We build aircraft for a large farm-machinery manufacturer, which sells them through its dealers and reopens our supply terms every year. Its customers are growers and spraying contractors who treat crops where a tractor sinks, crushes plants or cannot climb. They need an agricultural spraying drone that two people can carry to a field edge by pickup and keep flying all day, with short stops to refill and change the battery.

The crew wears gloves. They must be able to change droplet size in flight, see how much liquid remains, and lift the tank out for cleaning with hand tools. The aircraft has to follow the ground, notice obstacles all round and work at dusk. It meets fertiliser, pesticide, dust and rain, is hosed down daily, and flies in air up to 40 °C. If one rotor stops, it must still come down under control. Where common sizes exist, bought parts should use them, so that we can source them twice.

| Need | Target or limit |
|---|---|
| Yearly volume | 30,000 |
| Liquid carried | 40 litres, 40 kg |
| Take-off mass, full | 105 kg at most |
| Mass to lift, without liquid and battery | 50 kg at most |
| Battery, changed by one person | 15 kg at most |
| Supply, to suit existing chargers | 52.2 V nominal |
| Average power over a tank flight | 13 kW at most |
| Time in the air per tank | 5 minutes, with a fifth of the charge left |
| Spray rate, total | 20 litres a minute at least |
| Treated width | up to 9 m |
| Size in flight, over everything | 3.4 × 3.4 m at most |
| Packed for the road | 1.3 × 0.95 × 1.05 m at most |
| Parking slope, full | 15° |
| Full tank in a bounce or tip-over | stays captive at 3 g |

**Design reasoning**

**Lifting 105 kg inside 3.4 metres**

At the mass limit the rotors hold up 105 × 9.81 = 1,030 N. I budget 53.5 kg for the aircraft with its battery, so 93.5 kg full, or 917 N. The rest of the allowance is reserve.

Four single rotors would be simplest, but if one stops the aircraft cannot balance. Eight rotors in a ring survive that. Inside a 3.4 m circle they could be 0.94 m across, 5.55 m² in all. Four coaxial pairs of 1,372 mm give 5.91 m², so the ring saves no useful power, and it needs eight arms, hinges and latches to stow where four will do. I take four arms with two counter-rotating rotors on each.

Ideal hover power is 917^1.5 / √(2 × 1.2 × 5.91) = 7.4 kW. At 55% overall efficiency that is 13.4 kW, or 32 A a rotor at 52.2 V. Each motor is a frameless outrunner wound for 48 rpm a volt, and 48 × 52.2 = 2,506 rpm suits a rotor this size without a gearbox. I estimate 9 N m a rotor in full hover. Scaled to 105 kg that is 10.1 N m, against 11 rated and 18 peak. I size the arms for a full thrust of 455 N each, 1.77 times the weight at the limit; the fuses let all four give only 298 N at once, 1.16 times that weight.

A sprayer does its best work in the rotor wash, so it belongs under the pod, yet the lower rotor turns in between. The lower motor therefore runs on a fixed hollow spindle. Its 19 mm bore passes an 8 mm hose and cables of 4.6 and 2.8 mm, and the sprayer's stalk clamps to its end. Both motors use 6805 bearings, a common size. The bell's two bearing seats are turned in one chucking to keep them in line.

The blades are often wet, and nylon softens when wet, so I choose PBT-GF30 and accept its mass. The root is 12 mm thick, too much for one shot. A core reaching about 460 mm from the bolt is moulded first, then a 3 mm skin over it. Each blade swings on a steel sleeve between PTFE washers, so it folds without tools.

**Arms that pass each other**

The fold pins stand 568 mm apart lengthwise and the arms are 757 mm long. On upright pins, the two arms of a side would fold into each other. I lean the pins so that the front arms go back and down and the rear arms forward and up. Folded, their pods lie about 350 mm apart in height. The fold stops at 120°, because further in the front sprayers would meet the landing hoops.

At full thrust the hinge carries 455 × 0.757 = 344 N m. The two bushes sit 43 mm apart, so each takes 8.0 kN, or 73 MPa on 10 × 11 mm. That is a static load, which a bronze-backed PTFE bush can take. Where the inner ferrule ends, the 50 × 46 tube sees 455 × 585 / 3,480 = 76 MPa. Aluminium would stand that too, but would weigh 490 g against 280 g for carbon fibre.

An over-centre lever locks the arm. Its stud presses on a keeper pin along a line 1.3 mm past the lever's pivot and 58 mm from the fold pin. If one motor pulls 18 N m with its partner stopped, its torque puts about 310 N on the stud. On the rear arms, which fold upward, its thrust adds about 160 N. The stud adjusts the preload, and a sprung catch holds the lever shut.

The hinge root, sleeve, lever and motor mount are die-cast in A380. At 120,000 of each a year, dies beat milling, and little more than seats and holes is left to machine. The shapes pay with draft and open-sided forks. Each root bolts through the cast end frame into an 8 mm tapped 7075 plate, so its pull does not rest on threads in a casting. The end frames plug into two extruded box beams of 60 × 30 × 2.

The arm's loom and hose run inside the tube, coiled there to give the length that folding draws out. Rubber grips them at both ends. Every rotor has its own 60 A fuse, so one shorted lead leaves the others running.

**A tank that is weighed but cannot leave**

Slung below the frame, a 550 mm tank would need tall legs. I pass it down between the beams instead. The liquid's centre lies 38 mm ahead of the rotors' middle, so a full load shifts the balance by 40 × 38 / 93.5 = 16 mm. The tank is blow-moulded HDPE with a 2.5 mm wall.

It rests on three load cells, which tell the crew what remains. A strap would spoil the weighing. Instead, an aluminium keeper under each beam reaches over a ledge in the tank's flank with 1.5 mm of play. At 3 g upward, taking 44 kg for the full tank and allowing for the lever about the front cell, each keeper takes 780 N. That bends it to 780 × 25 / (50 × 4² / 6) = 146 MPa, against a yield of about 240. Four M4 screws release both keepers.

Pressure nozzles tie droplet size to flow. Spinning discs separate the two, since disc speed sets the droplets. At 14,000 rpm a 70 mm disc has a rim speed of 51 m/s. Two magnetically coupled pumps avoid shaft seals, and each feeds one side through a 12 L/min meter channel. At 20 L/min in all, the 6 mm hoses run at 2.9 m/s. A shut-off valve in each stalk closes without power.

The 14-cell, 30 Ah pack slides down two ribbed guides onto a blade connector and latches there. Two radars, stereo cameras and lamps cover ground, obstacles and dusk.

The frame is bolted up first, then the landing gear, boards and arms. Each arm gets its blades before its sprayer, because the lower blade clamp has to pass over the spindle's end. The tank with its pumps follows, then the keepers, the shells and the battery. For service, two screws free each end cover, which swings down to show its main board. A pump comes off at a union nut and a clip, once its hose and lead are free.

**Where it stands**

- **Liquid:** likely; I estimate the tank holds about 42.6 litres. That is only 6% over, so its inside volume has to be taken from the model and a moulded tank filled.
- **Take-off mass:** expected at 93.5 kg, but that is a budget. The heavy blades could add some 2.5 kg, making 96 of the 105 allowed, so the masses of all pieces must be summed before release.
- **Lift and battery:** the battery is met at 12.1 kg against 15. The lift, 41.4 kg (about 44 with those blades) against 50, hangs on the same sum.
- **Supply:** met at 52.2 V.
- **Average power:** to be tested. With spraying it starts at 14.4 kW; dry hover needs about 5.8 kW, so I expect roughly 10 kW on average.
- **Time in the air:** to be tested, since it rests on the 55%, but likely. 1,566 Wh × 0.8 / 14.4 kW is 5.2 minutes even if the tank never emptied.
- **Spray rate:** the meter covers 24 L/min; pump delivery is to be tested.
- **Treated width and droplet range:** to be tested.
- **Size in flight:** met, about 2.88 × 3.02 m over the blades.
- **Packed size:** missed in width. Frame and arms fold to about 1.13 × 0.84 × 0.9 m, but the parked blades slant outboard and make it about 1.2 m wide, against 0.95 m. They must park 125 mm further in on each side without striking each other, which has to be worked out.
- **Gloved hands and tank removal:** to be tested. Battery, arms and blades need no tools; the tank needs a 3 mm key, and its hoses and leads taken off.
- **Slope:** met. Skids 228 mm out, under a centre of mass no higher than 600 mm, give 20°.
- **Tank at 3 g:** met for the keepers, to be tested for the tank's own flank. From about 2.7 g its pockets may leave the load cells, so they must become deeper than the 7 mm drawn, and its seating needs a look after a crash.
- **One rotor stopped:** at 93.5 kg that arm and its diagonal partner can give 150 N each and the other two 309 N. That takes about 12 N m a rotor, above the 11 rated but below the 18 peak, so it serves for coming down, not for flying on. Control is to be tested.
- **Hosing, chemicals and 40 °C air:** to be tested. The shells are only splash covers, so the boards are varnished. I estimate 78 to 85 °C on the speed controllers.
- **Ground following, obstacle sensing, work at dusk and the reading of remaining liquid:** to be tested.
- **Second sources:** partly met. Bearings, fasteners and hoses are common sizes; the motor set, pack, controller header and flow meter are not, and a second maker for each is still to be found. Nothing is costed.
- **Yearly volume:** not shown; the number of tools and the suppliers' capacity for 30,000 aircraft have to be worked out.

Two more weak spots remain. I estimate blade flutter at 2,600 to 3,100 rpm, but from 2,400 when hot, which is below the 48 × 58.8 = 2,822 rpm that the winding allows on a full battery. Full thrust needs only about 2,000, so I set the speed controllers to hold the rotors to 2,000 rpm, a sixth below 2,400. The blades must still prove themselves on a spin stand, run hot and past that cap. And full thrust is short of current. At the same 55% it would take 32 × (455 / 229)^1.5 = 90 A a motor, above the controller's 77 A peak, which is itself above the rotor's 60 A fuse. Eight such peaks would draw 616 A through a 400 A pack fuse. So 455 N an arm serves only to size the structure. I set the flight controller to hold each rotor to 55 A, which is under its fuse yet above the 32 × (309 / 229)^1.5 = 50 A that single rotors need when one has stopped. With 20 A for spraying, all eight together get 400 − 20 = 380 A. The four in front get 190 A of it, since they share two 100 A trunk fuses with some 8 A for the front sprayers and boards. That leaves 380 / 8 = 47.5 A a rotor when all eight pull alike, or 298 N an arm and 1.16 times the weight at the limit, and only for moments, since it takes 11.7 N m a rotor against 11 rated; whether that masters gusts is to be tested.

The model that follows still lacks the narrower parking and the deeper pockets. The aircraft cannot be released before the blades have passed the stand and both limits have been proved, since a thrown blade or a falling aircraft could kill, nor before the packed width is settled.

design.py (build123d, millimetres) builds the pieces and their assembly, and ends with product, the parts list, where each made piece names the folder of its shop programs. Its other words: bodies: what moves as one, the first standing still; joins: how the copies of a body hold; joints: a tree, each at 0 in the pose drawn; stops: copies that meet at the end of a range; springs: their two ends; order: each copy with the way it comes from, and how far; show: about six seconds of the product at work; yearly: how many are made in a year; spec: the ratings, loads, sizes and flows of such a product; drives: what moves each axis; tools: tool points with their payload; balances: it walks, flies, swims or balances; harnesses: wires and cables with their ends, holds and runs, cut to length; fills: oil, gas, sand, potting or vacuum in a vessel, not drawn. Part 1 of 5:

FILE: design.py
"""Crop-spraying drone: four folding arms, eight coaxial rotors, a 40 litre tank and four spinning-disc sprayers.

+x points aft, -y to the aircraft's left. The deck is the plane of the side beams, which rises aft.
"""
import functools
import math
from collections import defaultdict
from contextlib import contextmanager
from types import SimpleNamespace

from build123d import *


BOTH = (1, -1)
DRAFT = 1.0

# Centre frame, in deck coordinates
DECK_AT, DECK_PITCH = (-7, 0, 565), 11
BEAM_END, BEAM_H, BEAM_W, BEAM_WALL, BEAM_R, BEAM_Y = 240, 60, 30, 2, 3, 171
BEAM_OUT, BEAM_IN = BEAM_Y + BEAM_W / 2, BEAM_Y - BEAM_W / 2
GUIDE_SCREWS = [(214, 19.5), (206.5, -19.5)]  # from the beam's inner face
BEAM_SCREWS = [(u + s * 13, w) for u, w in GUIDE_SCREWS for s in BOTH]
FRAME_RIM, FRAME_HALF_H, FRAME_WALL, SEAT_WALL = 314, 35, 3.5, 6
BAY_END, BAY_HALF_W, BAY_R = 286, 139, 12  # the arms' bending runs round the bay's corners
SPIGOT_TIP, SPIGOT_PLAY, SPIGOT_R, SPIGOT_STOCK = 180, 0.15, 2, 0.9  # of the end frames in the beams, which are drawn to 0.1 inside
BOARD_U, BOARD_T, BOARD_POSTS = 320, 2.4, [(y, w) for y in (100, -100) for w in (18, -18)]
FLANGE_U, SHELL_SCREW_Y, UNIT_SCREW_Y, UNIT_FOOT = 302, 62, 42, {"front": 8, "rear": 4}
HOLDER_BOLTS, HOLDER_HALF_W, HOLDER_FOOT, LINER_T, HOLDER_MOUTH = (-7, -21), 11, 3.6, 3, 9
CROSSBEAM_LOW, CROSSBEAM_HIGH = -36, 12
HOSE_TIES, METER_TIE = {"front": (-180, -36, 40), "rear": (180,)}, 168
HOSE_TIE_Y = {"front": BEAM_Y - 4, "rear": BEAM_Y + 2}  # the front hoses pass inboard of the tank keepers' screws
LEAD_TIE_Y, METER_GRIP = 88, (318, 36)

# Arm, in hinge coordinates: X along the tube, Y toward the fold side, Z along the fold pin
PIN_AT, ARM_HEADING, ARM_DROOP, ARM_ROLL, PIN_Y = (284, 220, 0), 54, 7.5, 19, 17
ARM_L, TUBE_D, TUBE_BORE, TUBE_START = 757, 50, 46, 56
FOLD = 120
SEAT_ANGLE, SEAT_DEPTH, ROOT_FLANGE, FORK_R = 41, 30, 6, 2
ROOT_PAD, ROOT_PAD_FROM = 9, (14.5, 10.5)  # a pad at the foot of each cheek carries its pull into an M8 bolt
ROOT_BOLTS = [(d, length, (x, t, s * z)) for d, length, (x, t, z) in ((8, 25, (ROOT_PAD, 22, 18)), (6, 20, (ROOT_FLANGE, -16, 12))) for s in BOTH]  # their heads' places on the seat
ROOT_DOWELS = [(6.5, 24), (6.5, -24)]  # they take the twist of the seat off its bolts
BACKING_U, BACKING_SIZE = 279.5, (64, 56, 8)  # the tapped plate behind each seat
ROOT_END, ROOT_WALL, FORK, CHEEK, TONGUE_HALF_H = 50, (-32, -27), 28.3, 6.7, 27
SLEEVE_D, SLEEVE_FLANGE, SLEEVE_END, FOLD_PIN_D, FOLD_PIN_L, BUSH_D = 58, 58, 106, 10, 70, 12
BOND_LINE, FERRULE_L, FERRULE_WALL = 0.2, 116, 1.8
TUBE_PIN_D, TUBE_PIN_L, SLEEVE_PINS, COLLAR_PIN, MOUNT_PIN = 5, 8, (78, 93), 166, -125
TUBE_PIN_SEAT = TUBE_BORE / 2 + TUBE_PIN_L
LEVER_PIN, KEEPER, BARREL, CATCH_PIN, CATCH_POST = (44, -40), (64, -41.3), (92, -41.3), (125, -41), (126, -31.5)
LEVER_SWING, CATCH_SWING = 50, 25  # the lever frees the keeper and stops short of the cable hood
LEVER_HALF_H, LEVER_EDGE, SPRING_X = 18, -33, 135
COLLAR_X, COLLAR_D = (134, 174), 56
BOOT_X, BOOT_D, BOOT_BEND, BOOT_BEND_R, BOOT_L, BOOT_GRIP = 22, 28, 30, 16, 32, 3
LOOM_GRIP_D, LOOM_BUSH_X = 20, (-64, -52)  # rubber bores that squeeze the arm's loom

# Pod: X outward along the arm, Z along the rotor axis. The lower motor is the upper one turned about X.
POD_CANT = {"front": 4, "rear": 7}
MOUNT_FACE, MOUNT_MOUTH, MOUNT_STOP, MOTOR_BOLT_R, MOUNT_NECK_BORE = 45, -180, -100, 21.5, 45
BASE_FLOOR = 50
BASE_TOP, STATOR_SEAT_D, STATOR_Z, STATOR_D, STATOR_H = 49, 60, 68, 100, 33
LEAD_ANGLE, LEAD_EXIT = 115, (40, 57)  # of the phase leads
BEARING_BORE, BEARING_D, BEARING_W, BEARING_Z = 25, 37, 7, (76, 108)  # 6805
SPINDLE_HEAD, SPINDLE_BORE, SPINDLE_END = (32, 42), 19, {"upper": 120, "lower": 166}
CIRCLIP_Z, CIRCLIP_GROOVE = BEARING_Z[1] + BEARING_W, (23.9, 1.3)  # DIN 471 for a 25 shaft
STALK_GROOVE = (22.5, 156, 160)
MAGNET_RING_D, BELL_SPIGOT_D, BELL_D, BELL_TOP, BELL_PAD = 112, 107, 132, 117, 121
ROTOR_D, BLADE_BOLT_R, BLADE_ROOT_T, BLADE_WASHER_T, SLEEVE_OD = 1372, 42, 12, 1, 12
BLADE_EYE_D, BLADE_WASHER_D, BLADE_TIP_R, BLADE_Z = 32, 28, 8, BELL_PAD + BLADE_WASHER_T + BLADE_ROOT_T / 2
CLAMP_Z, CLAMP_T, CLAMP_SEAT, CLAMP_HUB_D = 2 * BLADE_Z - BELL_PAD, 6, 4, 36.5
FAN_VANES, FAN_WINDOW, BELL_DRAINS = 18, 11, (48, (40, 140, 220, 320))  # the drains by radius and angles
# From the bolt: station, leading edge, trailing edge, thickness, pitch
BLADE_ROWS = [(4, 15, -15, 11.4, 0), (40, 16, -19, 11.2, 9), (80, 23, -31, 11, 18), (130, 31, -47, 10.8, 20), (190, 34, -54, 10.4, 18),
              (280, 31, -48, 9.4, 14.5), (400, 26, -37, 7.4, 11), (520, 21, -26, 5.2, 8.5), (ROTOR_D / 2 - BLADE_BOLT_R, 16, -16, 3, 7)]
BLADE_SECTION = [(0, 0), (0.035, 0.56), (0.11, 0.9), (0.23, 1), (0.42, 0.76), (0.62, 0.36), (0.83, 0.1), (1, 0)]
BLADE_SKIN, BLADE_CORE_L = 3, 480
ROTOR_ANGLES = {"front right": (146, 65), "front left": (10, 18), "rear left": (14, 124), "rear right": (145, 77)}
GUARD_ROWS = [(-70, 60, 62), (-30, 74, 94), (30, 74, 94), (70, 60, 62)]  # height, radius, reach of the nose
GUARD_WALL, GUARD_SCREW, GUARD_SEAT = 2.2, (-14, 40.5), 46
ESC_X, ESC_HALF_H, ESC_BACK, ESC_FLOOR, ESC_FINS = (-180, -76), 31, 39, 51, 60
ESC_BOARD_Y, ESC_SCREWS, SADDLE_SCREW = 41, [(-170, 0), (-100, 22), (-100, -22)], (-155, 29)
THERMAL_PAD = (44.9, 46)  # between the transistors and two ribs of the case
ESC_CAN, ESC_TROUGH = (-130, 20.5), (33, 14)  # the bulk capacitors lie under the board in troughs of the saddle
ESC_POTTING = 0.006  # litres in a saddle's two troughs: it beds the capacitors and leads their heat to the board
HEADER_FACE, HEADER_Y, HEADER_PITCH, HEADER_SOCKETS = -71, 45.5, 8, {"power": -19, "phases": 3, "bus": 22}

# Sprayer, in pod coordinates
STALK = {"front": (-172, -241), "rear": (-190, -318)}  # knee and foot
STALK_TOP, STALK_NECK_D, STALK_HALF_W, STALK_WALL, ATOMISER_X = -145, 31, 19, 2.5, -81
NIPPLE_AT, NIPPLE_RISE, NIPPLE_D, NIPPLE_BORE, NIPPLE_SEAT, SPOUT_L, NIPPLE_COLLAR = (31, 0, -56.5), 40, 6, 4.5, 5, 20, (9, 2)  # its jet meets the foot of the disc's hub
BARB_L, HOSE_WALL = 11, {6: 1, 9: 1.5}  # by the hoses' bores
VALVE_NECK_R = 9  # a hexagon, which the stalk's halves keep from turning
DISC_FACE, DISC_HUB = -78, -70  # the disc throws its spray clear under the shroud

# Landing gear: corners of the hoop's centre line, lengthwise and up its leaning plane
HOOP = [(-292, 444), (-352, 128), (-309, 0), (-203, 0), (-100, 90), (215, 90), (320, 0), (439, 0), (442, 118), (304, 548)]
HOOP_D, HOOP_WALL, HOOP_R, HOOP_LEAN, SKID_Y, SKID_Z = 28, 1.5, 56, 6.7, 228, 24
CROSSBAR_D, CROSSBAR_L, TEE_HEIGHT, SHOE_X = 20, 358, {"front": 264, "rear": 238}, (-250, 364)
SOCKET_L, SOCKET_STOP, SOCKET_FLANGE = {"front": 64, "rear": 46}, 13, 5
SOCKET_BOLTS = [(259, 161), (302, 124)]
TEE_BOLTS, TEE_EAR, TEE_ANGLE, CLAMP_BORE = [(21, 24), (21, -22)], 4, 6.5, HOOP_D + 0.15
PEG_D, STALK_PEG_Z = 4, -151  # pegs key the clamp halves to their tubes
RADAR_D, RADAR_H, RADAR_BAND, RADAR_BOLT_R = 116, 154, 21, 49
FRONT_RADAR_AT, REAR_RADAR_DROP, REAR_RADAR_Y = (-364, 0, 604), 77, -88

# Tank: each face is a normal and a point on it; those that look sideways are mirrored
TANK_WALL, NECK_AT, NECK_D, NECK_TOP = 2.5, (-35, -132), 108, 806
NECK_LEAD, NECK_THREAD_Z, THREAD_DEPTH, THREAD_CREST, THREAD_FLANK, THREAD_PLAY = 12, -7, 2.5, 1.6, 15, 0.4  # two starts
CAP_BORE, CAP_SKIRT, CAP_RELIEF = NECK_D + 2 * THREAD_PLAY, -16, -2.5
GASKET_FREE, GASKET_T, STRAINER_FLANGE = 3, 2.2, 2  # a soft gasket on each side of the strainer's flange, squeezed by a quarter
CELL_U, CELL_BUTTON, CELL_PAD_DEPTH = 95, 16, 7  # the rear load cells stand in level pockets of the tank's sloping shoulder
TANK_KEEPER_U, TANK_KEEPER_L, TANK_KEEPER_T, TANK_KEEPER_REACH = -75, 50, 4, 22  # under each beam, beside the full tank's centre of mass
TANK_KEEPER_LIP, TANK_KEEPER_SCREWS = (0.3, 2.5, 5), [(s * 16, 23.5) for s in BOTH]  # the lip's play, thickness and height; the screws from the beam's inner face
LEDGE_PLAY, LEDGE_ROOM, LEDGE_BACK_H = 1.5, 8, 10  # under the keeper, and round it for the full tank's bulge, so that only the cells carry weight
TANK_UPPER = [((0.03, 0, 1), (-35, 0, 778)), ((-0.33, 0, 1), (-35, 0, 778)), ((-1, 0, 0.7), (-205, 0, 720)), ((-1, 0, 0), (-252, 0, 640)),
              ((-1, 1.15, 0), (-252, 72, 640)), ((-0.85, 0.9, 0.7), (-205, 70, 720)), ((-0.03, 1, 0), (-35, 216, 0)), ((0.03, 1, 0), (-35, 216, 0)),
              ((-0.3, 1, 0.7), (-35, 194, 778)), ((0.06, 1, 0.7), (-35, 194, 778)), ((1, 0, 0), (144, 0, 0)), ((1, 0, 0.8), (144, 0, 722)), ((1, 1, 0), (144, 160, 0)),
              ((-0.06, 1, -0.8), (-35, 198, 606)), ((0.2, 1, -0.8), (-35, 198, 606)), ((-0.02, 0, -1), (-35, 0, 606)), ((math.tan(math.radians(DECK_PITCH)), 0, -1), (-35, 0, 606))]
TANK_LOWER = [((0, 0, 1), (0, 0, 680)), ((-1, 0, 0), (-222, 0, 0)), ((-1, 1.15, 0.12), (-222, 68, 620)), ((-1, 0, -0.55), (-222, 0, 425)), ((-0.5, 0, -1), (12, 0, 258)),
              ((0.8, 0, -0.6), (30, 0, 285)), ((1, 0, -0.4), (88, 0, 400)), ((1, 0, 0), (88, 0, 0)), ((-1, 0, 0.7), (-185, 0, 690)),
              ((-0.03, 1, 0), (-35, 149, 0)), ((0.03, 1, 0), (-35, 149, 0)), ((-0.5, 1, -0.95), (12, 112, 258))]
TANK_GROOVES = [[((0.03, 0, -1), (-35, 0, 757)), ((0.05, 1, -0.7), (-35, 39, 757))],
                [((-1, 0, 0), (128, 0, 0)), ((-1, 1, 0), (128, 52, 0))]]
TANK_PANEL = [(-132, 472), (-35, 505), (58, 503), (20, 375), (-35, 350), (-110, 392)]
SUMP, SUMP_SLOPE, MANIFOLD_ARM, UNION_D, UNION_PITCH, UNION_START = (30, 0, 285), math.degrees(math.atan2(0.6, 0.8)), 48, 36, 2, 34
PUMP_OUTLET, PUMP_FLANGE, PUMP_END, PUMP_BOLT_R = (46, 14, 62), 76, 150, 34
MANIFOLD_SIDE, TAIL_FLANGE, TAIL_D, NUT_START = 38, 4, 28, 26  # the pumps' unions
PUMP_MOTOR_D, PUMP_CLIP_AT, PUMP_CLIP_T, PUMP_CLIP_SCREW = 58, 105, 1.5, 37
BATTERY_X, BATTERY_HALF_W, BATTERY_Z, BATTERY_SEAT, GUIDE_X, GUIDE_Z = (148, 262), 135, (425, 775), 684, 204, (444, 673)
RAIL_X, RAIL_H, RAIL_TOP = (-22, 14), 5, 670

# Shells, in deck coordinates
SHELL_WALL, SHELL_R, HOOD_NOTCH, HOOD_TAB, EAR_DROP = 2.2, 8, (4, 48, 15), 3.5, 1.5
FLANK_LEAN, FLANK_TAB, FLANK_SCREW = 0.03, 24.5, (-26, 20.5)  # a screw on each flank ties the nose's halves: from the cable hood, and above the parting
NOSE = SimpleNamespace(
    name="front", door="front cover", opens=145, stop_face=9, way=-1, seam=437, parting=13, top=90, floor=-52, knuckle_y=108, cover_screw=(139, 44), flank=(0.287, 153), hood_h=31,
    faces=[((0, 0, 1), (0, 0, 90)), ((-0.07, 1, 0.81), (-183, 152, 90)), ((0, 1, 0.03), (0, 191, 13)), ((0, 0, -1), (0, 0, -52)), ((-0.12, 1, -0.6), (-437, 134, -52)),
           ((-1, 0.33, 0.2), (-474, 95, 73)), ((-1, 0.2, -0.12), (-478, 95, 50)), ((-0.12, 0, 1), (-432, 0, 90)), ((-1, 1, 0), (-448, 150, 0)),
           ((-0.06, 0, -1), (-430, 0, -52)), ((1, 0, 0), (-120, 0, 0))],
    grooves=[[((1, 0, 0.12), (-465, 0, 52)), ((1, 1, 0.1), (-465, 56, 52))], [((0.11, 0, 1), (-460, 0, -23)), ((0.12, 1, 0.9), (-460, 54, -23))]])
TAIL = SimpleNamespace(
    name="rear", door="rear hatch", opens=155, stop_face=7, way=1, seam=424, parting=-13, top=64, floor=-90, knuckle_y=72, cover_screw=(124, 32), flank=(0.43, 140), hood_h=38,
    faces=[((0, 0, 1), (0, 0, 64)), ((0.3, 1, 1.6), (424, 136, 47)), ((0, 1, 0.03), (0, 191, -13)), ((0, 0, -1), (0, 0, -90)), ((0.25, 1, -0.85), (424, 138, -50)),
           ((1, 0, 0), (448, 0, 0)), ((1, 0, 1), (426, 0, 64)), ((1, 0, -0.8), (426, 0, -90)), ((1, 1, 0), (430, 137, 0)), ((-1, 0, 0.22), (284, 0, 35))],
    grooves=[[((0.11, 0, -1), (290, 0, 52)), ((0, 1, -1), (290, 78, 52))]])
NOSE_NOTCH = [(-183, 200), (-183, 152), (-242, 86)]
PLATE_U, PLATE_HALF_W, PLATE_T, PLATE_SCREWS = (-429, -243), 85, 2, [(u, y) for u in (-368, -274) for y in (78, -78)]
STEREO_AT, LAMP_AT, LAMP_SIZE, LAMP_TOE = (-419, 64, 106), (-450, 108, 67), (56, 24), 0.33
STEREO_RAKE = 24
RTK_AT, LINK_ANTENNA_AT, HATCH_ANTENNA_Y = (307, 152, 702), (-385, 109), 84
CAMERA_AT, BRACKET_X, STEREO_BAR_Z = (-402, 0, 380), -422, 423
BOARD_SPAN = {"front": (125, -34, 80), "rear": (115, -64, 50)}  # half width, lower and upper edge
MODULE_AT, MODULE_SIZE, MODULE_EAR, MODULE_GAP = [(-72, 53), (0, 53), (72, 53)], (54, 48, 18), 31, 6
MODULE_SCREWS = [(19, 16), (-19, -16)]
MODULE_VENT, VISION_SPAN = (-20.5, 0), ((32, 78), (-35, 35), (SHELL_WALL, 20))

# Sockets, in their boards' coordinates; those of the sides are mirrored
VOLTS, HOVER_AMPS, PHASE_AMPS, TRUNK_STUDS = 52.2, 32, 35, [(78, 9), (78, -9)]
SIDE_SOCKETS = {"upper": (54, 13), "lower": (54, -13), "arm": (40, -14), "trunk": (93, -27.5), "lamp": (116, 62), "rtk": (116, 44)}
NOSE_SOCKETS, TAIL_SOCKETS = {"J1": (0, 2), "J2": (-8, -10), "J3": (10, -10), "J4": (-116, 73)}, {"J1": (20, -48), "J2": (-80, -52), "J3": (0, 14)}
BUS_ORDER = (2, 1, 4, 3)  # the drive bus runs out and back through each arm in turn, so that it has no stubs
WIRE_PADS, WIRE_HOLE = {"J1": (-4, 4), "J2": (7, 0, -7)}, 3.4
ESC_SOCKETS, ESC_FETS = {"J1": (43, 12.5), "J2": (43, -7), "J3": (46, -22)}, (0.3, 18.3)


def socket_ref(key, side):
    return f"J{(10 if side > 0 else 20) + list(SIDE_SOCKETS).index(key)}"


def drive_bus(link):
    """The drive bus's pair behind so many arms."""
    return [f"CAN1{line}" + (f"_{link}" if link else "") for line in "HL"]


# ---------------------------------------------------------------- places

def spot(place, *point):
    return (place * Pos(*point)).position


def aim(place, *way):
    return (spot(place, *way) - place.position).normalized()


def frame(origin, x_dir, z_dir):
    z_dir = Vector(z_dir).normalized()
    return Plane(origin, Vector(x_dir) - z_dir * z_dir.dot(Vector(x_dir)), z_dir).location


def sided(place, side, flip):
    """A place on the right, or its twin on the left for a piece that is symmetric along its own axis `flip`."""
    if side > 0:
        return place
    origin, x, z = (Vector(v.X, -v.Y, v.Z) for v in (place.position, aim(place, 1, 0, 0), aim(place, 0, 0, 1)))
    return frame(origin, -x if flip == "x" else x, -z if flip == "z" else z)


def polar(radius, angle):
    return radius * math.cos(math.radians(angle)), radius * math.sin(math.radians(angle))


def ring_of(radius, count, start=0):
    return [polar(radius, start + 360 * k / count) for k in range(count)]


SLOPE = math.tan(math.radians(DRAFT))
GROUND = Location()
DECK = Pos(*DECK_AT) * Rot(0, -DECK_PITCH, 0)
UPRIGHT = DECK.inverse()
HALF_TURN = {"rear": Location(), "front": Rot(0, 180, 0)}
HINGE = Pos(*PIN_AT) * Rot(0, 0, ARM_HEADING) * Rot(0, ARM_DROOP, 0) * Rot(ARM_ROLL, 0, 0) * Pos(0, -PIN_Y, 0)
SEAT = Pos(0, PIN_Y, 0) * Rot(0, 0, SEAT_ANGLE) * Pos(-SEAT_DEPTH, 0, 0)
SEAT_OUT, BACKING_MID = aim(HINGE * SEAT, 1, 0, 0), spot(HINGE * SEAT, -SEAT_WALL - BACKING_SIZE[2] / 2, 0, 0)
BACKING = frame((BACKING_U, SEAT_OUT.dot(BACKING_MID - Vector(BACKING_U, 0, 0)) / SEAT_OUT.Y, 0), SEAT_OUT.cross(Vector(0, 0, 1)), Vector(0, 0, 1) - SEAT_OUT * SEAT_OUT.Z)
FOLDED = HINGE * Pos(0, PIN_Y, 0) * Rot(0, 0, FOLD) * Pos(sum(COLLAR_X) / 2, -PIN_Y, 0)
FOLD_RISE = math.atan2(aim(FOLDED, 1, 0, 0).Z, -aim(FOLDED, 1, 0, 0).X)
HOLDER = frame((FOLDED.position.X - FOLDED.position.Z * math.tan(FOLD_RISE), BEAM_OUT, 0), (0, 1, 0), (math.cos(FOLD_RISE), 0, -math.sin(FOLD_RISE)))
CLIP = (FOLDED.position.Y - BEAM_OUT, FOLDED.position.Z / math.cos(FOLD_RISE))
BOOT = frame((BOOT_X, ROOT_WALL[0], 0), (0, 0, 1), (0, -1, 0))
BOOT_KNEE = Pos(BOOT_BEND_R, 0, 0) * Rot(0, BOOT_BEND, 0) * Pos(-BOOT_BEND_R, 0, 0)
HOOP_PLACE = Pos(0, SKID_Y, SKID_Z) * Rot(90 + HOOP_LEAN, 0, 0)
MANIFOLD = Pos(*SUMP) * Rot(0, SUMP_SLOPE, 0) * Pos(MANIFOLD_ARM, 0, 0)
NIPPLE = Pos(*NIPPLE_AT) * Rot(0, 90 - NIPPLE_RISE, 0)
TUNNEL = DECK * frame(NOSE.grooves[1][0][1], (1, 0, 0), NOSE.grooves[1][0][0])
GROMMET = TUNNEL * Pos(102, 0, 0)


def flange(end, top):
    """The drafted upper (1) or lower (-1) face of an end frame, in deck coordinates; X counts away from the tank, Z outward."""
    way = 1 if end == "rear" else -1
    return frame((0, 0, top * (FRAME_HALF_H - FRAME_RIM * SLOPE)), (way, 0, 0), (-way * SLOPE, 0, top))


def leg(end):
    """The top of the right hoop's leg, and the way down it."""
    top, knee = (spot(HOOP_PLACE, *p, 0) for p in (HOOP[:2] if end == "front" else HOOP[:-3:-1]))
    return top, (knee - top).normalized()


def socket_place(end):
    top, down = leg(end)
    return frame(top - down * SOCKET_STOP, (1, 0, 0), down)


def tee_place(end):
    """X points inboard, Y up the leg."""
    top, down = leg(end)
    at = top + down * ((spot(HOOP_PLACE, 0, TEE_HEIGHT[end], 0).Z - top.Z) / down.Z)
    across = Vector(0, -1, 0).cross(-down)
    return frame(at, (-down).cross(across), across)


def hood_place(end):
    """On a shell's right flank under the boot's end, in deck coordinates; X runs away from the hinge."""
    tip = spot(HALF_TURN[end.name] * HINGE * BOOT * BOOT_KNEE, 0, 0, BOOT_L)
    tip, normal = Vector(tip.X, tip.Y, end.parting), Vector(end.way * end.flank[0], 1, 0).normalized()
    return frame(tip - normal * normal.dot(tip - Vector(end.way * end.seam, end.flank[1], 0)), (end.way, 0, 0), normal)


def board_place(end):
    """A main board: parts look away from the tank, its Y is up."""
    return DECK * frame((end.way * BOARD_U, 0, 0), (0, end.way, 0), (end.way, 0, 0))


# ---------------------------------------------------------------- sketches and features

SKETCH_PLANES = {"x": (Plane.YZ, 1), "y": (Plane.XZ, -1), "z": (Plane.XY, 1)}
AXES = {"x": (1, 0, 0), "y": (0, 1, 0), "z": (0, 0, 1), "-x": (-1, 0, 0), "-y": (0, -1, 0), "-z": (0, 0, -1)}
CUT, KEEP, FAR = Mode.SUBTRACT, Mode.INTERSECT, 1000


def outline(points, radius=0):
    """A polygon with round corners; a third number is that corner's own radius."""
    if sum(a[0] * b[1] - a[1] * b[0] for a, b in zip(points, [*points[1:], points[0]])) < 0:
        points = points[::-1]
    with BuildSketch() as sketch:
        Polygon(*[p[:2] for p in points], align=None)
        for x, y, *own in points:
            if r := own[0] if own else radius:
                fillet(sketch.vertices().sort_by_distance((x, y, 0))[0], r)
    return sketch.face()


def rect(x0, x1, y0, y1, radius=0):
    return outline([(x0, y0), (x1, y0), (x1, y1), (x0, y1)], radius)


def disc(d, at=(0, 0)):
    return Face(Wire.make_circle(d / 2, Plane((*at, 0))))


def lobe(a, d_a, b, d_b):
    """Two circles and the tangents between them."""
    heading = math.degrees(math.atan2(b[1] - a[1], b[0] - a[0]))
    spread = math.degrees(math.acos((d_a - d_b) / 2 / math.dist(a, b)))
    first = [Vector(a) + Vector(polar(d_a / 2, heading + t)) for t in (spread, 180, -spread)]
    second = [Vector(b) + Vector(polar(d_b / 2, heading + t)) for t in (-spread, 0, spread)]
    return Face(Wire([Edge.make_three_point_arc(*first), Edge.make_line(first[2], second[0]), Edge.make_three_point_arc(*second), Edge.make_line(second[2], first[0])]))


def merged(*faces, less=()):
    with BuildSketch() as sketch:
        for face in faces:
            add(face)
        for face in less:
            add(face, mode=CUT)
    return sketch.face()


def prism(sketch, axis, start, end, draft=0):
    """A sketch drawn across an axis at `start` and extruded to `end`, narrowing by the draft."""
    plane, sense = SKETCH_PLANES[axis]
    solid = Solid.extrude(sketch, (0, 0, abs(end - start)))
    if draft:
        solid = solid.draft([face for face in solid.faces() if abs(face.normal_at().Z) < 0.5], Plane.XY, draft)
    return (solid if (end - start) * sense > 0 else solid.mirror(Plane.XY)).moved(plane.offset(start * sense).location)


def rod(d, at, way, length, draft=0):
    plane = Plane(at, z_dir=AXES[way] if isinstance(way, str) else way)
    return Solid.make_cone(d / 2, d / 2 - length * math.tan(math.radians(draft)), length, plane) if draft else Solid.make_cylinder(d / 2, length, plane)


def block(x=(-FAR, FAR), y=(-FAR, FAR), z=(-FAR, FAR)):
    return Solid.make_box(*(abs(b - a) for a, b in (x, y, z)), Plane((min(x), min(y), min(z))))


def spun(profile):
    """A half section of (radius, height) points, revolved about Z."""
    return Solid.revolve(outline(profile).moved(Plane.XZ.location), 360, Axis.Z)


def faceted(faces, radius=0, inset=0, twin="y"):
    """The convex body behind the given faces and their mirror images, with round edges; inset gives the room inside a wall."""
    for axis in twin:
        flip = [-1 if a == axis else 1 for a in "xyz"]
        faces = faces + [tuple([v * f for v, f in zip(part, flip)] for part in face) for face in faces if abs(tuple(face[0])["xyz".index(axis)]) > 1e-9]
    body, back = block(*[(20 - FAR, FAR - 20)] * 3), max(radius, inset) if radius else inset
    for normal, point in faces:
        normal = Vector(*normal).normalized()
        body = body.split(Plane(Vector(*point) - normal * back, z_dir=normal), Keep.BOTTOM).solid()
    return body.offset_3d([], radius - inset, kind=Kind.ARC) if radius > max(inset, 0) else body


def pad(sketch, axis, start, end, draft=0, mode=Mode.ADD):
    add(prism(sketch, axis, start, end, draft), mode=mode)


def pad_both(sketch, axis, half, draft=DRAFT, mode=Mode.ADD, middle=0):
    """Extruded to both sides of a parting plane."""
    add([prism(sketch, axis, middle, middle + s * half, draft) for s in BOTH], mode=mode)


def boss(d, at, way, length, draft=0, mode=Mode.ADD):
    add(rod(d, at, way, length, draft), mode=mode)


def lug(sketch, axis, middle, thick, pull, start, end):
    """A flat ear with the sketch's outline, whose two faces close in along the pull."""
    span = (middle - thick / 2, middle + thick / 2)
    wedge = rect(*span, -FAR, FAR) if "xyz".replace(pull, "").index(axis) == 0 else rect(-FAR, FAR, *span)
    return (prism(sketch, axis, middle - thick, middle + thick) & prism(wedge, pull, start, end, DRAFT)).solid()


def hole_shape(hole):
    """A hole as drawn: threads at their major diameter, with the tap drill running on beyond them."""
    shape = rod(hole.d, hole.at, hole.way, hole.depth)
    return shape.fuse(rod(hole.d - hole.pitch, hole.at, hole.way, hole.depth + 2 * hole.pitch)) if hole.pitch else shape


def drilled(name, body):
    """The body with the holes that its screws and pins need."""
    with BuildPart() as part:
        add(body)
        if HOLES[name]:
            add([hole_shape(hole) for hole in HOLES[name]], mode=CUT)
    return part.part


def other_hand(body):
    with BuildPart() as part:
        add(mirror(body, Plane.XZ, mode=Mode.PRIVATE))
    return part.part


PIECES, MAKERS, HOLES = {}, {}, defaultdict(list)


def piece(name, material, finish, **words):
    """Lists a piece under its name. Its function gives it finished, or with holes=False as it is before the screw holes."""
    def listed(function):
        body = functools.cache(function)
        MAKERS[name] = functools.wraps(function)(lambda holes=True: drilled(name, body()) if holes else body())
        PIECES[name] = {"material": material, "finish": finish, **({} if "bought" in words else {"folder": name.lower().replace(" ", "_")}), **words}
        return MAKERS[name]
    return listed


def thread(male, d, pitch, start, end):
    return {"male": male, "d": d, "pitch": pitch, "from": start, "to": end}


CAST, NYLON, SHELL, WROUGHT, STAINLESS = "aluminium A380", "PA6-GF30", "PC-ABS", "aluminium 6061-T6", "stainless steel 304"
BLACK_PAINT, BLACK, GREY, DARK_GREY, WHITE = "#26272a paint", "#222326 plastic", "#9da1a6 plastic", "#56595e plastic", "#e9e9e7 plastic"


# ---------------------------------------------------------------- centre frame

def side_beam():
    with BuildPart() as part:
        with BuildSketch(Plane.YZ):
            RectangleRounded(BEAM_W, BEAM_H, BEAM_R)
            RectangleRounded(BEAM_W - 2 * BEAM_WALL, BEAM_H - 2 * BEAM_WALL, BEAM_R - BEAM_WALL, mode=CUT)
        extrude(amount=BEAM_END, both=True)
    return part.part


@piece("Right side beam", WROUGHT, BLACK_PAINT)
def make_right_side_beam():
    return side_beam()


@piece("Left side beam", WROUGHT, BLACK_PAINT)
def make_left_side_beam():
    return side_beam()


def crossbeam_section():
    """An I-section with two screw ports"""
    return merged(rect(CROSSBEAM_LOW + 1, CROSSBEAM_HIGH - 1, -1.5, 1.5), rect(CROSSBEAM_LOW, CROSSBEAM_LOW + 3, -14, 14, 1),
                  rect(CROSSBEAM_HIGH - 3, CROSSBEAM_HIGH, -10, 10, 1), *[disc(10, (y, 0)) for y in HOLDER_BOLTS])


@piece("Crossbeam", "aluminium 6063-T6", BLACK_PAINT)
def make_crossbeam():
    with BuildPart() as part:
        pad(crossbeam_section(), "x", -BEAM_IN, BEAM_IN)
    return part.part


def end_frame_body(inset):
    seat = HINGE * SEAT * Pos(-inset * (SEAT_WALL / FRAME_WALL - 1), 0, 0)
    tub = faceted([((-1, 0, 0), (BEAM_END, 0, 0)), ((1, 0, 0), (FRAME_RIM + 40, 0, 0)), (aim(seat, 1, 0, 0), seat.position),
                   *[((-SLOPE, 0, s), (FRAME_RIM, 0, s * FRAME_HALF_H)) for s in BOTH]], inset + 1.5, inset)
    return tub - faceted([((1, 0, 0), (BAY_END, 0, 0)), ((SLOPE, 1, 0), (BAY_END, BAY_HALF_W, 0))], BAY_R, -inset)


def spigot_section(side, stock=0):
    y, w = (size / 2 - BEAM_WALL - SPIGOT_PLAY + stock for size in (BEAM_W, BEAM_H))
    return rect(side * (BEAM_Y - y), side * (BEAM_Y + y), -w, w, SPIGOT_R + stock)


def spigot_lead(side):
    """What the lead-in chamfer takes off a spigot's tip."""
    return prism(spigot_section(side, 3), "x", SPIGOT_TIP + 6, SPIGOT_TIP) - prism(spigot_section(side, 2), "x", SPIGOT_TIP + 6, SPIGOT_TIP, 28)


@piece("End frame", CAST, BLACK_PAINT)
def make_end_frame():
    with BuildPart() as part:
        add(end_frame_body(0))
        add(end_frame_body(FRAME_WALL), mode=CUT)
        add(block(x=(FRAME_RIM, FAR)), mode=CUT)
        web = BAY_END + 2
        add([prism(rect(y - 1.5, y + 1.5, -33, 33), "x", web, FRAME_RIM - 2, DRAFT) for y in (0, 100, -100)])
        add([rod(10, (web, y, w), "x", BOARD_U - web, DRAFT) for y, w in BOARD_POSTS])
        add([prism(rect(s * y - 4.5, s * y + 4.5, t * 27.5, t * 33.5, 1), "x", web, FRAME_RIM - 2, DRAFT) for s in BOTH for t in BOTH for y in (SHELL_SCREW_Y, UNIT_SCREW_Y)])
        half = [(-9.5, 12), (-4.4, 13), (-4.4, 24.4), (9.5, 24.4)]
        for s in BOTH:  # milled spigots carry the beams' bending; they pass the trunk cables, and are thick where the screws go in
            pad(spigot_section(s, SPIGOT_STOCK), "x", BEAM_END + 2, BEAM_END, 0.6)
            pad(spigot_section(s), "x", BEAM_END, SPIGOT_TIP)
            add(spigot_lead(s), mode=CUT)
            passage = outline([(s * (BEAM_Y + y), w) for y, w in half + [(y, -w) for y, w in half[::-1]]], 2)
            pad(passage, "x", BEAM_END + FRAME_WALL, SPIGOT_TIP - 1, 0.6, CUT)
            pad(passage, "x", BEAM_END + FRAME_WALL, FRAME_RIM, -0.6, CUT)
    return part.part


def backing_section():
    length, _, thick = BACKING_SIZE
    return rect(-length / 2, length / 2, -thick / 2, thick / 2, 2.5)


@piece("Seat backing plate", "aluminium 7075-T6", "aluminium")
def make_seat_backing_plate():  # carries the pull of the hinge root's bolts out to the end frame's flanges
    with BuildPart() as part:
        pad(backing_section(), "z", -BACKING_SIZE[1] / 2, BACKING_SIZE[1] / 2)
    return part.part


def clip_mouth():
    return rect(CLIP[0] + HOLDER_MOUTH, FAR, -FAR, FAR)


@piece("Arm holder", NYLON, BLACK)
def make_arm_holder():
    x, y = CLIP
    bore = COLLAR_D + 2 * LINER_T
    lips = [outline([(x, y + s * 31.8), (x + 22, y + s * 34), (x + 22, y + s * 37.5), (x, y + s * 39.5)]) for s in BOTH]
    strut = outline([(0, -28), (HOLDER_FOOT, -28), (HOLDER_FOOT, 0), (x, y - 40), (x - 30, y + 26), (0, 29)])
    with BuildPart() as part:
        pad_both(merged(merged(disc(bore + 21, CLIP), less=[clip_mouth()]), strut, *lips, less=[disc(bore, CLIP)]), "z", HOLDER_HALF_W, 0.6)
        pockets = [outline([(3.5, 3.5), (25, 8.5), (3.5, 27)], 1), outline([(27, 10.5), (x - 8, y - 40.5), (x - 26.5, y - 32), (x - 39, y - 15), (x - 41, y), (x - 39.6, y + 8.5), (4, 30)], 1)]
        pockets += [outline([tuple(Vector(CLIP) + Vector(polar(r, a + t)))[:2] for r, t in ((34, -10.5), (38.8, -10.5), (38.8, 10.5), (34, 10.5))], 1) for a in range(89, 272, 26)]
        add([prism(pocket, "z", s * HOLDER_HALF_W, s * 1.5, DRAFT) for pocket in pockets for s in BOTH], mode=CUT)
    return part.part


def liner_section():
    return merged(disc(COLLAR_D + 2 * LINER_T), less=[disc(COLLAR_D), rect(HOLDER_MOUTH, FAR, -FAR, FAR)])


@piece("Holder liner", "rubber EPDM", "black rubber")
def make_holder_liner():
    with BuildPart() as part:
        extrude(liner_section(), HOLDER_HALF_W - 1, both=True)
    return part.part


def guide_screws():
    return [(p.X - GUIDE_X, p.Z) for p in (spot(DECK, u, 0, w) for u, w in GUIDE_SCREWS)]


@piece("Right battery guide", NYLON, BLACK)
def make_right_battery_guide():
    face, (low, high) = BATTERY_HALF_W + 0.5, GUIDE_Z
    step = (high - low - 2.5) / 9
    with BuildPart() as part:
        pad(rect(-26, 16, low, high, 4), "y", BEAM_IN, face, DRAFT)
        add([prism(rect(x, x + 17.5, low + 2.5 + k * step, low + (k + 1) * step, 1.5), "y", BEAM_IN, face + 3, DRAFT) for x in (-23.5, -4) for k in range(9) if k not in (5, 6, 7)], mode=CUT)
        pad(rect(-23.5, 14, low + 2.5 + 5 * step, low + 8 * step, 1.5), "y", BEAM_IN, face + 3, DRAFT, CUT)
        for x, z in guide_screws():
            boss(13.8, (x, face + 1, z), "y", BEAM_IN - face - 1, DRAFT)
            boss(9.8, (x, face, z), "y", BEAM_IN - face - 3, DRAFT, CUT)
        for x, s in zip(RAIL_X, BOTH):  # the battery slides down these rails and sits on their tops
            pad(rect(x, x + s * 4, low + 2, RAIL_TOP, 1), "y", face, face - RAIL_H, 0.6)
    return part.part


@piece("Left battery guide", NYLON, BLACK)
def make_left_battery_guide():
    return other_hand(make_right_battery_guide(False))


# ---------------------------------------------------------------- landing gear

@piece("Landing hoop", WROUGHT, BLACK_PAINT)
def make_landing_hoop():
    with BuildPart() as part:
        with BuildLine() as path:
            FilletPolyline(*HOOP, radius=HOOP_R)
        with BuildSketch(Plane(HOOP[0], z_dir=Vector(HOOP[1]) - Vector(HOOP[0]))):
            Circle(HOOP_D / 2)
            Circle(HOOP_D / 2 - HOOP_WALL, mode=CUT)
        sweep(path=path.wire())
    return part.part


@piece("Gear crossbar", WROUGHT, BLACK_PAINT)
def make_gear_crossbar():
    with BuildPart() as part:
        with BuildSketch(Plane.XZ):
            Circle(CROSSBAR_D / 2)
            Circle(CROSSBAR_D / 2 - HOOP_WALL, mode=CUT)
        extrude(amount=CROSSBAR_L / 2, both=True)
    return part.part


def socket_floor(end):
    return socket_place(end).inverse() * DECK * flange(end, -1)


def socket_bolts(end):
    return [socket_floor(end) * Pos(u, y if end == "front" else -y, SOCKET_FLANGE) for u, y in SOCKET_BOLTS]


def socket_rooms(end):
    """The hollow above the tube's stop, and the relief for the hinge root."""
    seat = socket_place(end).inverse() * DECK * HALF_TURN[end] * HINGE * SEAT * Pos(-0.5, 0, 0)
    normal = aim(seat, 1, 0, 0)
    level = Vector(normal.X, normal.Y, 0)
    edge = Vector(0, 0, 8) + level * normal.dot(seat.position - Vector(0, 0, 8)) / level.dot(level)
    return [rod(26, (0, 0, -20), "z", SOCKET_STOP + 20, DRAFT), faceted([(Vector(0, 0, SLOPE) - level, edge), ((0, 0, 1), edge)], twin="")]


def leg_socket(end):
    bolts = [tuple(b.position) for b in socket_bolts(end)]
    with BuildPart() as part:
        pad(merged(*[lobe((0, 0), 42, b[:2], 19) for b in bolts], outline([(0, 0), *[b[:2] for b in bolts]])), "z", -30, 30, DRAFT)
        add(block(z=(SOCKET_FLANGE, FAR)).moved(socket_floor(end)), mode=CUT)
        boss(37.5, (0, 0, -20), "z", SOCKET_L[end] + 20, DRAFT)
        fillet(part.edges(Select.NEW), 1.5)
        for x, y, z in bolts:
            gusset = outline([(15, -25), (math.hypot(x, y) - 8, -25), (math.hypot(x, y) - 8, z + 2), (15, SOCKET_L[end] - 14)])
            add(lug(gusset, "y", 0, 5.5, "z", -26, SOCKET_L[end]).rotate(Axis.Z, math.degrees(math.atan2(y, x))))
        add(block(z=(-FAR, 0)).moved(socket_floor(end)), mode=CUT)
        add(socket_rooms(end), mode=CUT)
        boss(HOOP_D + 0.2, (0, 0, SOCKET_STOP), "z", SOCKET_L[end], mode=CUT)
    return part.part


@piece("Front right leg socket", CAST, BLACK_PAINT)
def make_front_right_leg_socket():
    return leg_socket("front")


@piece("Front left leg socket", CAST, BLACK_PAINT)
def make_front_left_leg_socket():
    return other_hand(make_front_right_leg_socket(False))


@piece("Rear right leg socket", CAST, BLACK_PAINT)
def make_rear_right_leg_socket():
    return leg_socket("rear")


@piece("Rear left leg socket", CAST, BLACK_PAINT)
def make_rear_left_leg_socket():
    return other_hand(make_rear_right_leg_socket(False))


@piece("Tee half", NYLON, BLACK)
def make_tee_half():
    branch = Vector(polar(1, TEE_ANGLE))
    with BuildPart() as part:
        boss(HOOP_D + 7, (0, -29, 0), "y", 58)
        boss(CROSSBAR_D + 7, (0, 0, 0), branch, 62)
        pad(outline([(8, -27), (25, -28, 4), (46, 0), (46, 11), (25, 30, 4), (8, 28)]), "z", 0, TEE_EAR, DRAFT)
        boss(CLAMP_BORE, (0, -40, 0), "y", 80, mode=CUT)
        boss(CROSSBAR_D + 0.2, (0, 0, 0), branch, 70, mode=CUT)
        add(block(z=(-FAR, 0.3)), mode=CUT)
        pad(outline([(-20, -28.9), (61.5 + 28.9 * branch.Y, -28.9), (61.5 - 28.9 * branch.Y, 28.9), (-20, 28.9)]), "z", 0, 20, DRAFT, KEEP)
        boss(10, branch * 50 + Vector(0, 0, 12.5), "z", 5, mode=CUT)
        boss(PEG_D, (0, 0, HOOP_D / 2 + 1), "-z", 3, DRAFT)
    return part.part


@piece("Tee counter half", NYLON, BLACK)
def make_tee_counter_half():
    return other_hand(make_tee_half(False))


@piece("Shoe half", NYLON, BLACK)
def make_shoe_half():
    with BuildPart() as part:
        boss(HOOP_D + 7, (-15, 0, 0), "x", 30)
        pad(outline([(-13, -SKID_Z + 0.3, 2), (13, -SKID_Z + 0.3, 2), (13, 14), (5, 27, 4), (-5, 27, 4), (-13, 14)]), "z", 0, TEE_EAR, DRAFT)
        boss(CLAMP_BORE, (-20, 0, 0), "x", 40, mode=CUT)
        add(block(z=(-FAR, 0.3)), mode=CUT)
        pad(rect(-14.9, 14.9, -30, 30), "z", 0, 20, DRAFT, KEEP)
        add([rod(9, (0, y, 20), "-z", 20 - TEE_EAR, DRAFT) for y in (21, -19.5)], mode=CUT)
        boss(PEG_D, (0, 0, HOOP_D / 2 + 1), "-z", 3, DRAFT)
    return part.part


def radar_bracket(plate, width):
    """A plate that hangs from a slit collar on the crossbar; Z runs along the bar."""
    y = REAR_RADAR_DROP
    with BuildPart() as part:
        pad(plate, "z", 0, 4, DRAFT)
        pad(merged(disc(CROSSBAR_D + 8, (0, y)), rect(-5.5, 5.5, y, y + 24, 1.5)), "z", 0, width, 0.6)
        boss(CROSSBAR_D - 1.2, (0, y, 0), "z", width, -0.5, CUT)  # reamed to the bar's size
        pad(rect(-1.2, 1.2, y, y + 30), "z", width, 0, 0.6, CUT)
    return part.part


@piece("Radar ring bracket", NYLON, BLACK)
def make_radar_ring_bracket():
    return radar_bracket(lobe((0, 0), RADAR_D + 2, (0, REAR_RADAR_DROP - 2), 22), 22)


@piece("Radar strap bracket", NYLON, BLACK)
def make_radar_strap_bracket():
    return radar_bracket(lobe((0, 0), 24, (0, REAR_RADAR_DROP - 2), 22), 13)


# ---------------------------------------------------------------- arm hinge and latch

def fork_room():
    """Open down to the bolts' pads, and beside and between them down to the flange."""
    walls = [((0, -1, 0), (0, ROOT_WALL[1], 0)), ((0, -SLOPE, 1), (0, PIN_Y, FORK)), ((0, -1, 1), (0, ROOT_WALL[1], 20))]
    corner = spot(SEAT, ROOT_PAD, *ROOT_PAD_FROM)
    with BuildPart() as room:
        for floor, sides in ((ROOT_PAD, []), (ROOT_FLANGE, [(-1, -3 * SLOPE, 0)]), (ROOT_FLANGE, [(0, -3 * SLOPE, 1)])):
            add(faceted([(aim(SEAT, -1, 0, 0), spot(SEAT, floor, 0, 0)), *walls, *[(side, corner) for side in sides]], FORK_R, twin="z"))
    return room.part


def boot_recess():
    """Room for the boot's lip."""
    return rod(BOOT_D + 2.4, (BOOT_X, ROOT_WALL[0] + BOOT_GRIP, 0), "y", 3, -DRAFT)


def cheek_panels(side, height=2):
    """The two sunk panels of a cheek, which leave a rim, the pin's boss and a rib."""
    plans = [outline([(13, 27), (40, 27), (46, 19), (46, -11), (28, -11), (13, 9)], 2), outline([(-21, 9), (-10, 6), (8, 5), (20, -11), (-5, -11)], 1.5)]
    return [prism(plan, "z", side * (FORK + CHEEK - 1.2), side * (FORK + CHEEK + height), -2) for plan in plans]


@piece("Hinge root", CAST, BLACK_PAINT)
def make_hinge_root():
    tip = SEAT * Pos(0, 40, 0)
    with BuildPart() as part:
        add(faceted([(aim(SEAT, -1, 0, 0), SEAT.position), (aim(tip, 0, 1, 0), tip.position), ((0, -1, 0), (0, ROOT_WALL[0], 0)), ((0, 1, 0), (0, 31, 0)),
                     ((1, -SLOPE, 0), (ROOT_END, 20, 0)), ((1, 0.7, 0), (ROOT_END, 20, 0)), ((0, -SLOPE, 1), (0, PIN_Y, FORK + CHEEK)), ((0, -1, 1), (0, ROOT_WALL[0], 22))], twin="z"))
        fillet([edge for edge in part.edges().filter_by(Axis.X) if edge.center().Y < 0], 8)
        add([panel for s in BOTH for panel in cheek_panels(s)], mode=CUT)
        add([lug(lobe((LEVER_PIN[0] - 2.5, -20), 19, LEVER_PIN, 13), "z", s * (LEVER_HALF_H + 3.8), 7, "y", -14, -48) for s in BOTH])
        add(fork_room(), mode=CUT)
        boss(BOOT_D - 0.2, (BOOT_X, ROOT_WALL[0], 0), "y", 5.5, DRAFT, CUT)
        add(boot_recess(), mode=CUT)
    return part.part


def tongue_room():
    """The cable's way from the boot into the tube."""
    return faceted([((0, 1, 0), (0, 21, 0)), ((1, SLOPE, 0), (47.5, -27, 0)), ((0, SLOPE, 1), (0, -27, 15.5))], 3, twin="z")

@piece("Arm sleeve", CAST, BLACK_PAINT)
def make_arm_sleeve():
    wall, flange_x = ROOT_WALL[1], ROOT_END + 1.5
    with BuildPart() as part:
        add(faceted([((0, -1, 0), (0, wall, 0)), ((0, 1, 0), (0, 28, 0)), ((-1, -0.3, 0), (0, 10, 0)), ((-1, 0.1, 0), (0, 10, 0)), ((1, 0, 0), (flange_x + 2, 0, 0)),
                     ((0, 0, 1), (0, 0, TONGUE_HALF_H)), ((0, -1, 1), (0, wall, 19))], twin="z"))
        add(tongue_room(), mode=CUT)
        add([rod(23, (0, PIN_Y, 0), (0, 0, s), TONGUE_HALF_H) for s in BOTH])
        pad(outline([(0, PIN_Y), (11.5, PIN_Y), (12.5, 22), (0, 22)]), "z", -16, 16)
        cheek_pockets = [outline([(12, -17), (27, -17), (27, 21), (15, 21), (8.8, 25), (10.6, 9.4), (7, 0.6)], 2), outline([(31, -23), (50.5, -23), (50.5, 21), (31, 21)], 2)]
        add([prism(pocket, "z", s * TONGUE_HALF_H, s * 19.5, 3) for pocket in cheek_pockets for s in BOTH], mode=CUT)
        lattice = [outline([(33 + 3 * s, 0), (33 + 17.5 * s, -23), (33 + 17.5 * s, 23)], 1) for s in BOTH] + [outline([(33, 3 * s), (20, 23 * s), (46, 23 * s)], 1) for s in BOTH]
        add([prism(pocket, "y", 28, 24, 3) for pocket in lattice], mode=CUT)
        add(faceted([((-1, SLOPE, 0), (flange_x, 0, 0)), ((1, SLOPE, 0), (SLEEVE_FLANGE, 0, 0)), ((0, 1, 0), (0, 30, 0)), ((0, SLOPE, 1), (0, 0, 32)), ((0, 1, 1), (0, 30, 21))], twin="yz"))
        boss(SLEEVE_D, (flange_x + 2, 0, 0), "x", SLEEVE_END - flange_x - 2)
        add([lug(lobe((KEEPER[0] + 5, -24), 28, KEEPER, 14), "z", s * 10, 6, "y", -20, -50) for s in BOTH])
        pad(rect(SLEEVE_END - 6, SLEEVE_END - 1, -17, 17, 1), "y", -20, LEVER_EDGE, DRAFT)
        boss(TUBE_D + 2 * BOND_LINE, (TUBE_START, 0, 0), "x", SLEEVE_END, mode=CUT)
        pad(rect(-20.5, 20.5, -15, 15, 4), "x", TUBE_START, 44, 2, CUT)
    return part.part


def lever_room():
    return faceted([((-0.7, -1, 0), (66, -53.5, 0)), ((0.04, -1, 0), (66, -53.5, 0)), ((0, -SLOPE, 1), (0, LEVER_EDGE, LEVER_HALF_H - 3.5)),
                    ((0.16, -SLOPE, 1), (98, LEVER_EDGE, LEVER_HALF_H - 3.5))], 1, twin="z")


def lever_fork():
    return faceted([((1, -SLOPE, 0), (56, -47, 0)), ((0, -SLOPE, 1), (0, LEVER_EDGE, LEVER_HALF_H - 3.5))], twin="z")


def lever_rim():
    """The edge toward the arm, from the heel that meets the root's wall when the lever is open."""
    reach = 10
    heel = Vector(LEVER_PIN) + Vector(polar(reach, 180 - math.degrees(math.asin((ROOT_WALL[0] - LEVER_PIN[1]) / reach)) + LEVER_SWING))
    return [(heel.X, heel.Y), (41, -34.2), (46, LEVER_EDGE), (116, LEVER_EDGE), (121, -36.3), (130, -36.3), (141, -48)]


@piece("Latch lever", CAST, BLACK_PAINT)
def make_latch_lever():
    plan = outline([*lever_rim(), (140, -60), (62, -60), (50, -48), (40, -46)])
    with BuildPart() as part:
        add(faceted([((-0.7, -1, 0), (65, -57, 0)), ((0.04, -1, 0), (65, -57, 0)), ((0, -SLOPE, 1), (0, LEVER_EDGE, LEVER_HALF_H)),
                     ((0.16, -SLOPE, 1), (98, LEVER_EDGE, LEVER_HALF_H)), ((-1, 0, 0), (46, 0, 0))], 2.5, twin="z"))
        add(faceted([((0, -1, 0), (0, -47, 0)), ((1, 0, 0), (62, 0, 0)), ((0, -SLOPE, 1), (0, LEVER_EDGE, LEVER_HALF_H))], twin="z"))
        pad(plan, "z", -30, 30, mode=KEEP)
        add(lever_room(), mode=CUT)
        add(lever_fork(), mode=CUT)
        boss(7, (SPRING_X, -52, 0), "y", 2, 3)
        boss(3.4, (SPRING_X, -50, 0), "y", 1.2, 3)
    return part.part


@piece("Stud barrel", "stainless steel 304", "stainless steel")
def make_stud_barrel():
    with BuildPart() as part:
        Cylinder(5.02, 2 * LEVER_HALF_H)
        chamfer(part.edges().filter_by(GeomType.CIRCLE), 0.5)
    return part.part


@piece("Safety catch", "acetal (POM)", BLACK)
def make_safety_catch():
    x, y = CATCH_POST
    hook = outline([(x - 1.5, y + 2.4), (x + 2.1, y + 2.4), (x + 2.1, -38), (x - 1, -42), (146, -42), (156, -45), (157, -42), (147, -38.5), (x + 6, -38.5, 1), (x + 6, y + 5.2, 2), (x + 2, y + 5.2)])
    with BuildPart() as part:
        pad_both(hook, "z", 4.5)
        add([rod(8.4, (*CATCH_PIN, 0), (0, 0, s), 9, DRAFT) for s in BOTH])
        boss(3.4, (SPRING_X, -41, 0), "-y", 2.2)
    return part.part


@piece("Catch spring", "stainless steel 304", "stainless steel")
def make_catch_spring():
    with BuildPart() as part:
        with BuildSketch():
            Circle(2.5)
            Circle(2.0, mode=CUT)
        extrude(amount=8)
    return part.part


def grooved_pin(d, length):
    """Three grooves throw up ridges that bite into plastics."""
    with BuildPart() as part:
        boss(d + 0.08, (0, 0, 0), "z", length)
        chamfer(part.edges().filter_by(GeomType.CIRCLE), d / 10)
        groove = prism(outline([(0.42 * d, 0), (0.6 * d, 0.1 * d), (0.6 * d, -0.1 * d)]), "z", 0, length)
        add([groove.rotate(Axis.Z, 60 + 120 * k) for k in range(3)], mode=CUT)
    return part.part


@piece("Catch post", STAINLESS, "stainless steel", bought="grooved pin ISO 8740 4 x 18, A2", grams=1.8)
def make_catch_post():
    return grooved_pin(4, 18)


@piece("Cover pin", STAINLESS, "stainless steel", bought="grooved pin ISO 8740 3 x 32, A2", grams=1.8)
def make_cover_pin():
    return grooved_pin(3, 32)


@piece("Tube pin", STAINLESS, "stainless steel", bought="round head grooved pin ISO 8746 5 x 8, A2", grams=2)
def make_tube_pin():
    with BuildPart() as part:
        add(grooved_pin(TUBE_PIN_D, TUBE_PIN_L + 1).moved(Pos(0, 0, -TUBE_PIN_L)))
        add(spun([(0, 0), (4.4, 0), (4.4, 3, 2.6), (0, 3)]))
    return part.part


@piece("Arm collar", NYLON, BLACK)
def make_arm_collar():
    start, end = COLLAR_X
    ear = outline([(CATCH_POST[0] - 4.2, -26.5, 2), (CATCH_POST[0] - 4.2, -35.4, 3.5), (end - 6, -36.4, 0), (end - 0.5, -27), (end - 0.5, -25.6)])
    with BuildPart() as part:
        add([rod(COLLAR_D + 0.3, (end - 6, 0, 0), way, length, 0.6) for way, length in (("x", 6), ("-x", end - start - 6))])
        add([lug(ear, "z", s * 7, 4.4, "x", end - 6, to) for s in BOTH for to in (118, end)])
        add([prism(rect(-SLEEVE_D / 2, -26.5, -3.5, 3.5), "x", end - 6, to, 0.6) for to in (COLLAR_PIN - 6, end - 1)])
        boss(TUBE_D + 0.1, (start, 0, 0), "x", end - start, -0.5, CUT)
    return part.part


FOLD_PIN_GRIP = FORK + CHEEK + 0.2


@piece("Fold pin", "stainless steel 420", "stainless steel", bought="hexagon shoulder bolt 10 x 70, M8, hardened and ground stainless", grams=58,
       threads=[thread(True, 8, 1.25, (0, 0, -FOLD_PIN_L), (0, 0, -FOLD_PIN_L - 12))])
def make_fold_pin():
    tip = -FOLD_PIN_L - 12
    with BuildPart() as part:
        with BuildSketch():
            RegularPolygon(8.5, 6, major_radius=False)
        extrude(amount=5)
        chamfer(part.edges().group_by(Axis.Z)[-1], 0.8)
        add(spun([(0, 0), (4.98, 0), (4.98, 0.5 - FOLD_PIN_L), (4.5, -FOLD_PIN_L), (4, -FOLD_PIN_L), (4, tip + 0.6), (3.4, tip), (0, tip)]))
        pad(outline(ring_of(2.9, 6)), "z", 5, 2, mode=CUT)
    return part.part


@piece("Hinge bush", "phosphor bronze", "bronze", bought="flanged bronze-backed PTFE plain bush 10 x 12 x 12, flange 18 x 1", grams=4)
def make_hinge_bush():
    with BuildPart() as part:
        add(spun([(5.01, 1), (9, 1), (9, 0), (BUSH_D / 2 + 0.03, 0), (BUSH_D / 2 + 0.03, -10.4), (5.7, -11), (5.01, -11)]))
    return part.part


def boot_body(inset, past=0):
    """Its neck is a thick grommet, which the root's wall squeezes onto the loom."""
    r, neck = BOOT_D / 2 - inset, LOOM_GRIP_D / 2
    folds = [(r + 1.8 * (k % 2), 1 + 2 * k) for k in range(11)]
    bend = Solid.revolve(disc(2 * r), BOOT_BEND, Axis((BOOT_BEND_R, 0, 0), (0, 1, 0)))
    lip = [(neck, -1), (neck, -BOOT_GRIP - 1.5 - past)] if inset else [(r, -BOOT_GRIP - 0.1), (r + 0.9, -BOOT_GRIP - 0.1), (r - 0.3, -BOOT_GRIP - 1.5)]
    return bend.fuse(spun([(0, 0), (r, 0), *lip, (0, lip[-1][1])]), spun([(0, 0), (r, 0), *folds, (r - 1, 24), (r - 1, BOOT_L + past), (0, BOOT_L + past)]).moved(BOOT_KNEE))


@piece("Hinge boot", "rubber EPDM", "black rubber")
def make_hinge_boot():
    with BuildPart() as part:
        add(boot_body(0))
        add(boot_body(1.4, 1), mode=CUT)
    return part.part


def arm_tube():
    """The four differ in the angle between the pin holes at their two ends, which sets the cant of the rotors."""
    with BuildPart() as part:
        with BuildSketch(Plane.YZ):
            Circle(TUBE_D / 2)
            Circle(TUBE_BORE / 2, mode=CUT)
        extrude(amount=ARM_L + MOUNT_STOP - TUBE_START)
    return part.part


CARBON, ARM_TUBE = ("carbon fibre", "#2e2f32 plastic"), "roll-wrapped carbon fibre tube 50 x 46 x 601, insulating glass ply at the ends, drilled for arm "


@piece("Front right arm tube", *CARBON, bought=ARM_TUBE + "1", grams=280)
def make_front_right_arm_tube():
    return arm_tube()


@piece("Front left arm tube", *CARBON, bought=ARM_TUBE + "2", grams=280)
def make_front_left_arm_tube():
    return arm_tube()


@piece("Rear left arm tube", *CARBON, bought=ARM_TUBE + "3", grams=280)
def make_rear_left_arm_tube():
    return arm_tube()


@piece("Rear right arm tube", *CARBON, bought=ARM_TUBE + "4", grams=280)
def make_rear_right_arm_tube():
    return arm_tube()


@piece("Tube ferrule", WROUGHT, "aluminium")
def make_tube_ferrule():  # keeps the tube round where the sleeve pries on it, and backs the pins
    with BuildPart() as part:
        with BuildSketch(Plane.YZ):
            Circle(TUBE_BORE / 2 - BOND_LINE)
            Circle(TUBE_BORE / 2 - BOND_LINE - FERRULE_WALL, mode=CUT)
        extrude(amount=FERRULE_L)
    return part.part


# ---------------------------------------------------------------- pod, motors and rotors

CLAMP_BOLTS, MOTOR_SCREWS = [(-170, -37), (-134, -37)], ring_of(MOTOR_BOLT_R, 4, 45)


def clamp_slit():
    return prism(outline([(MOUNT_MOUTH - 5, -2.5), (-118, -1.3, 1), (-118, 1.3, 1), (MOUNT_MOUTH - 5, 2.5)]), "z", -44, -22)
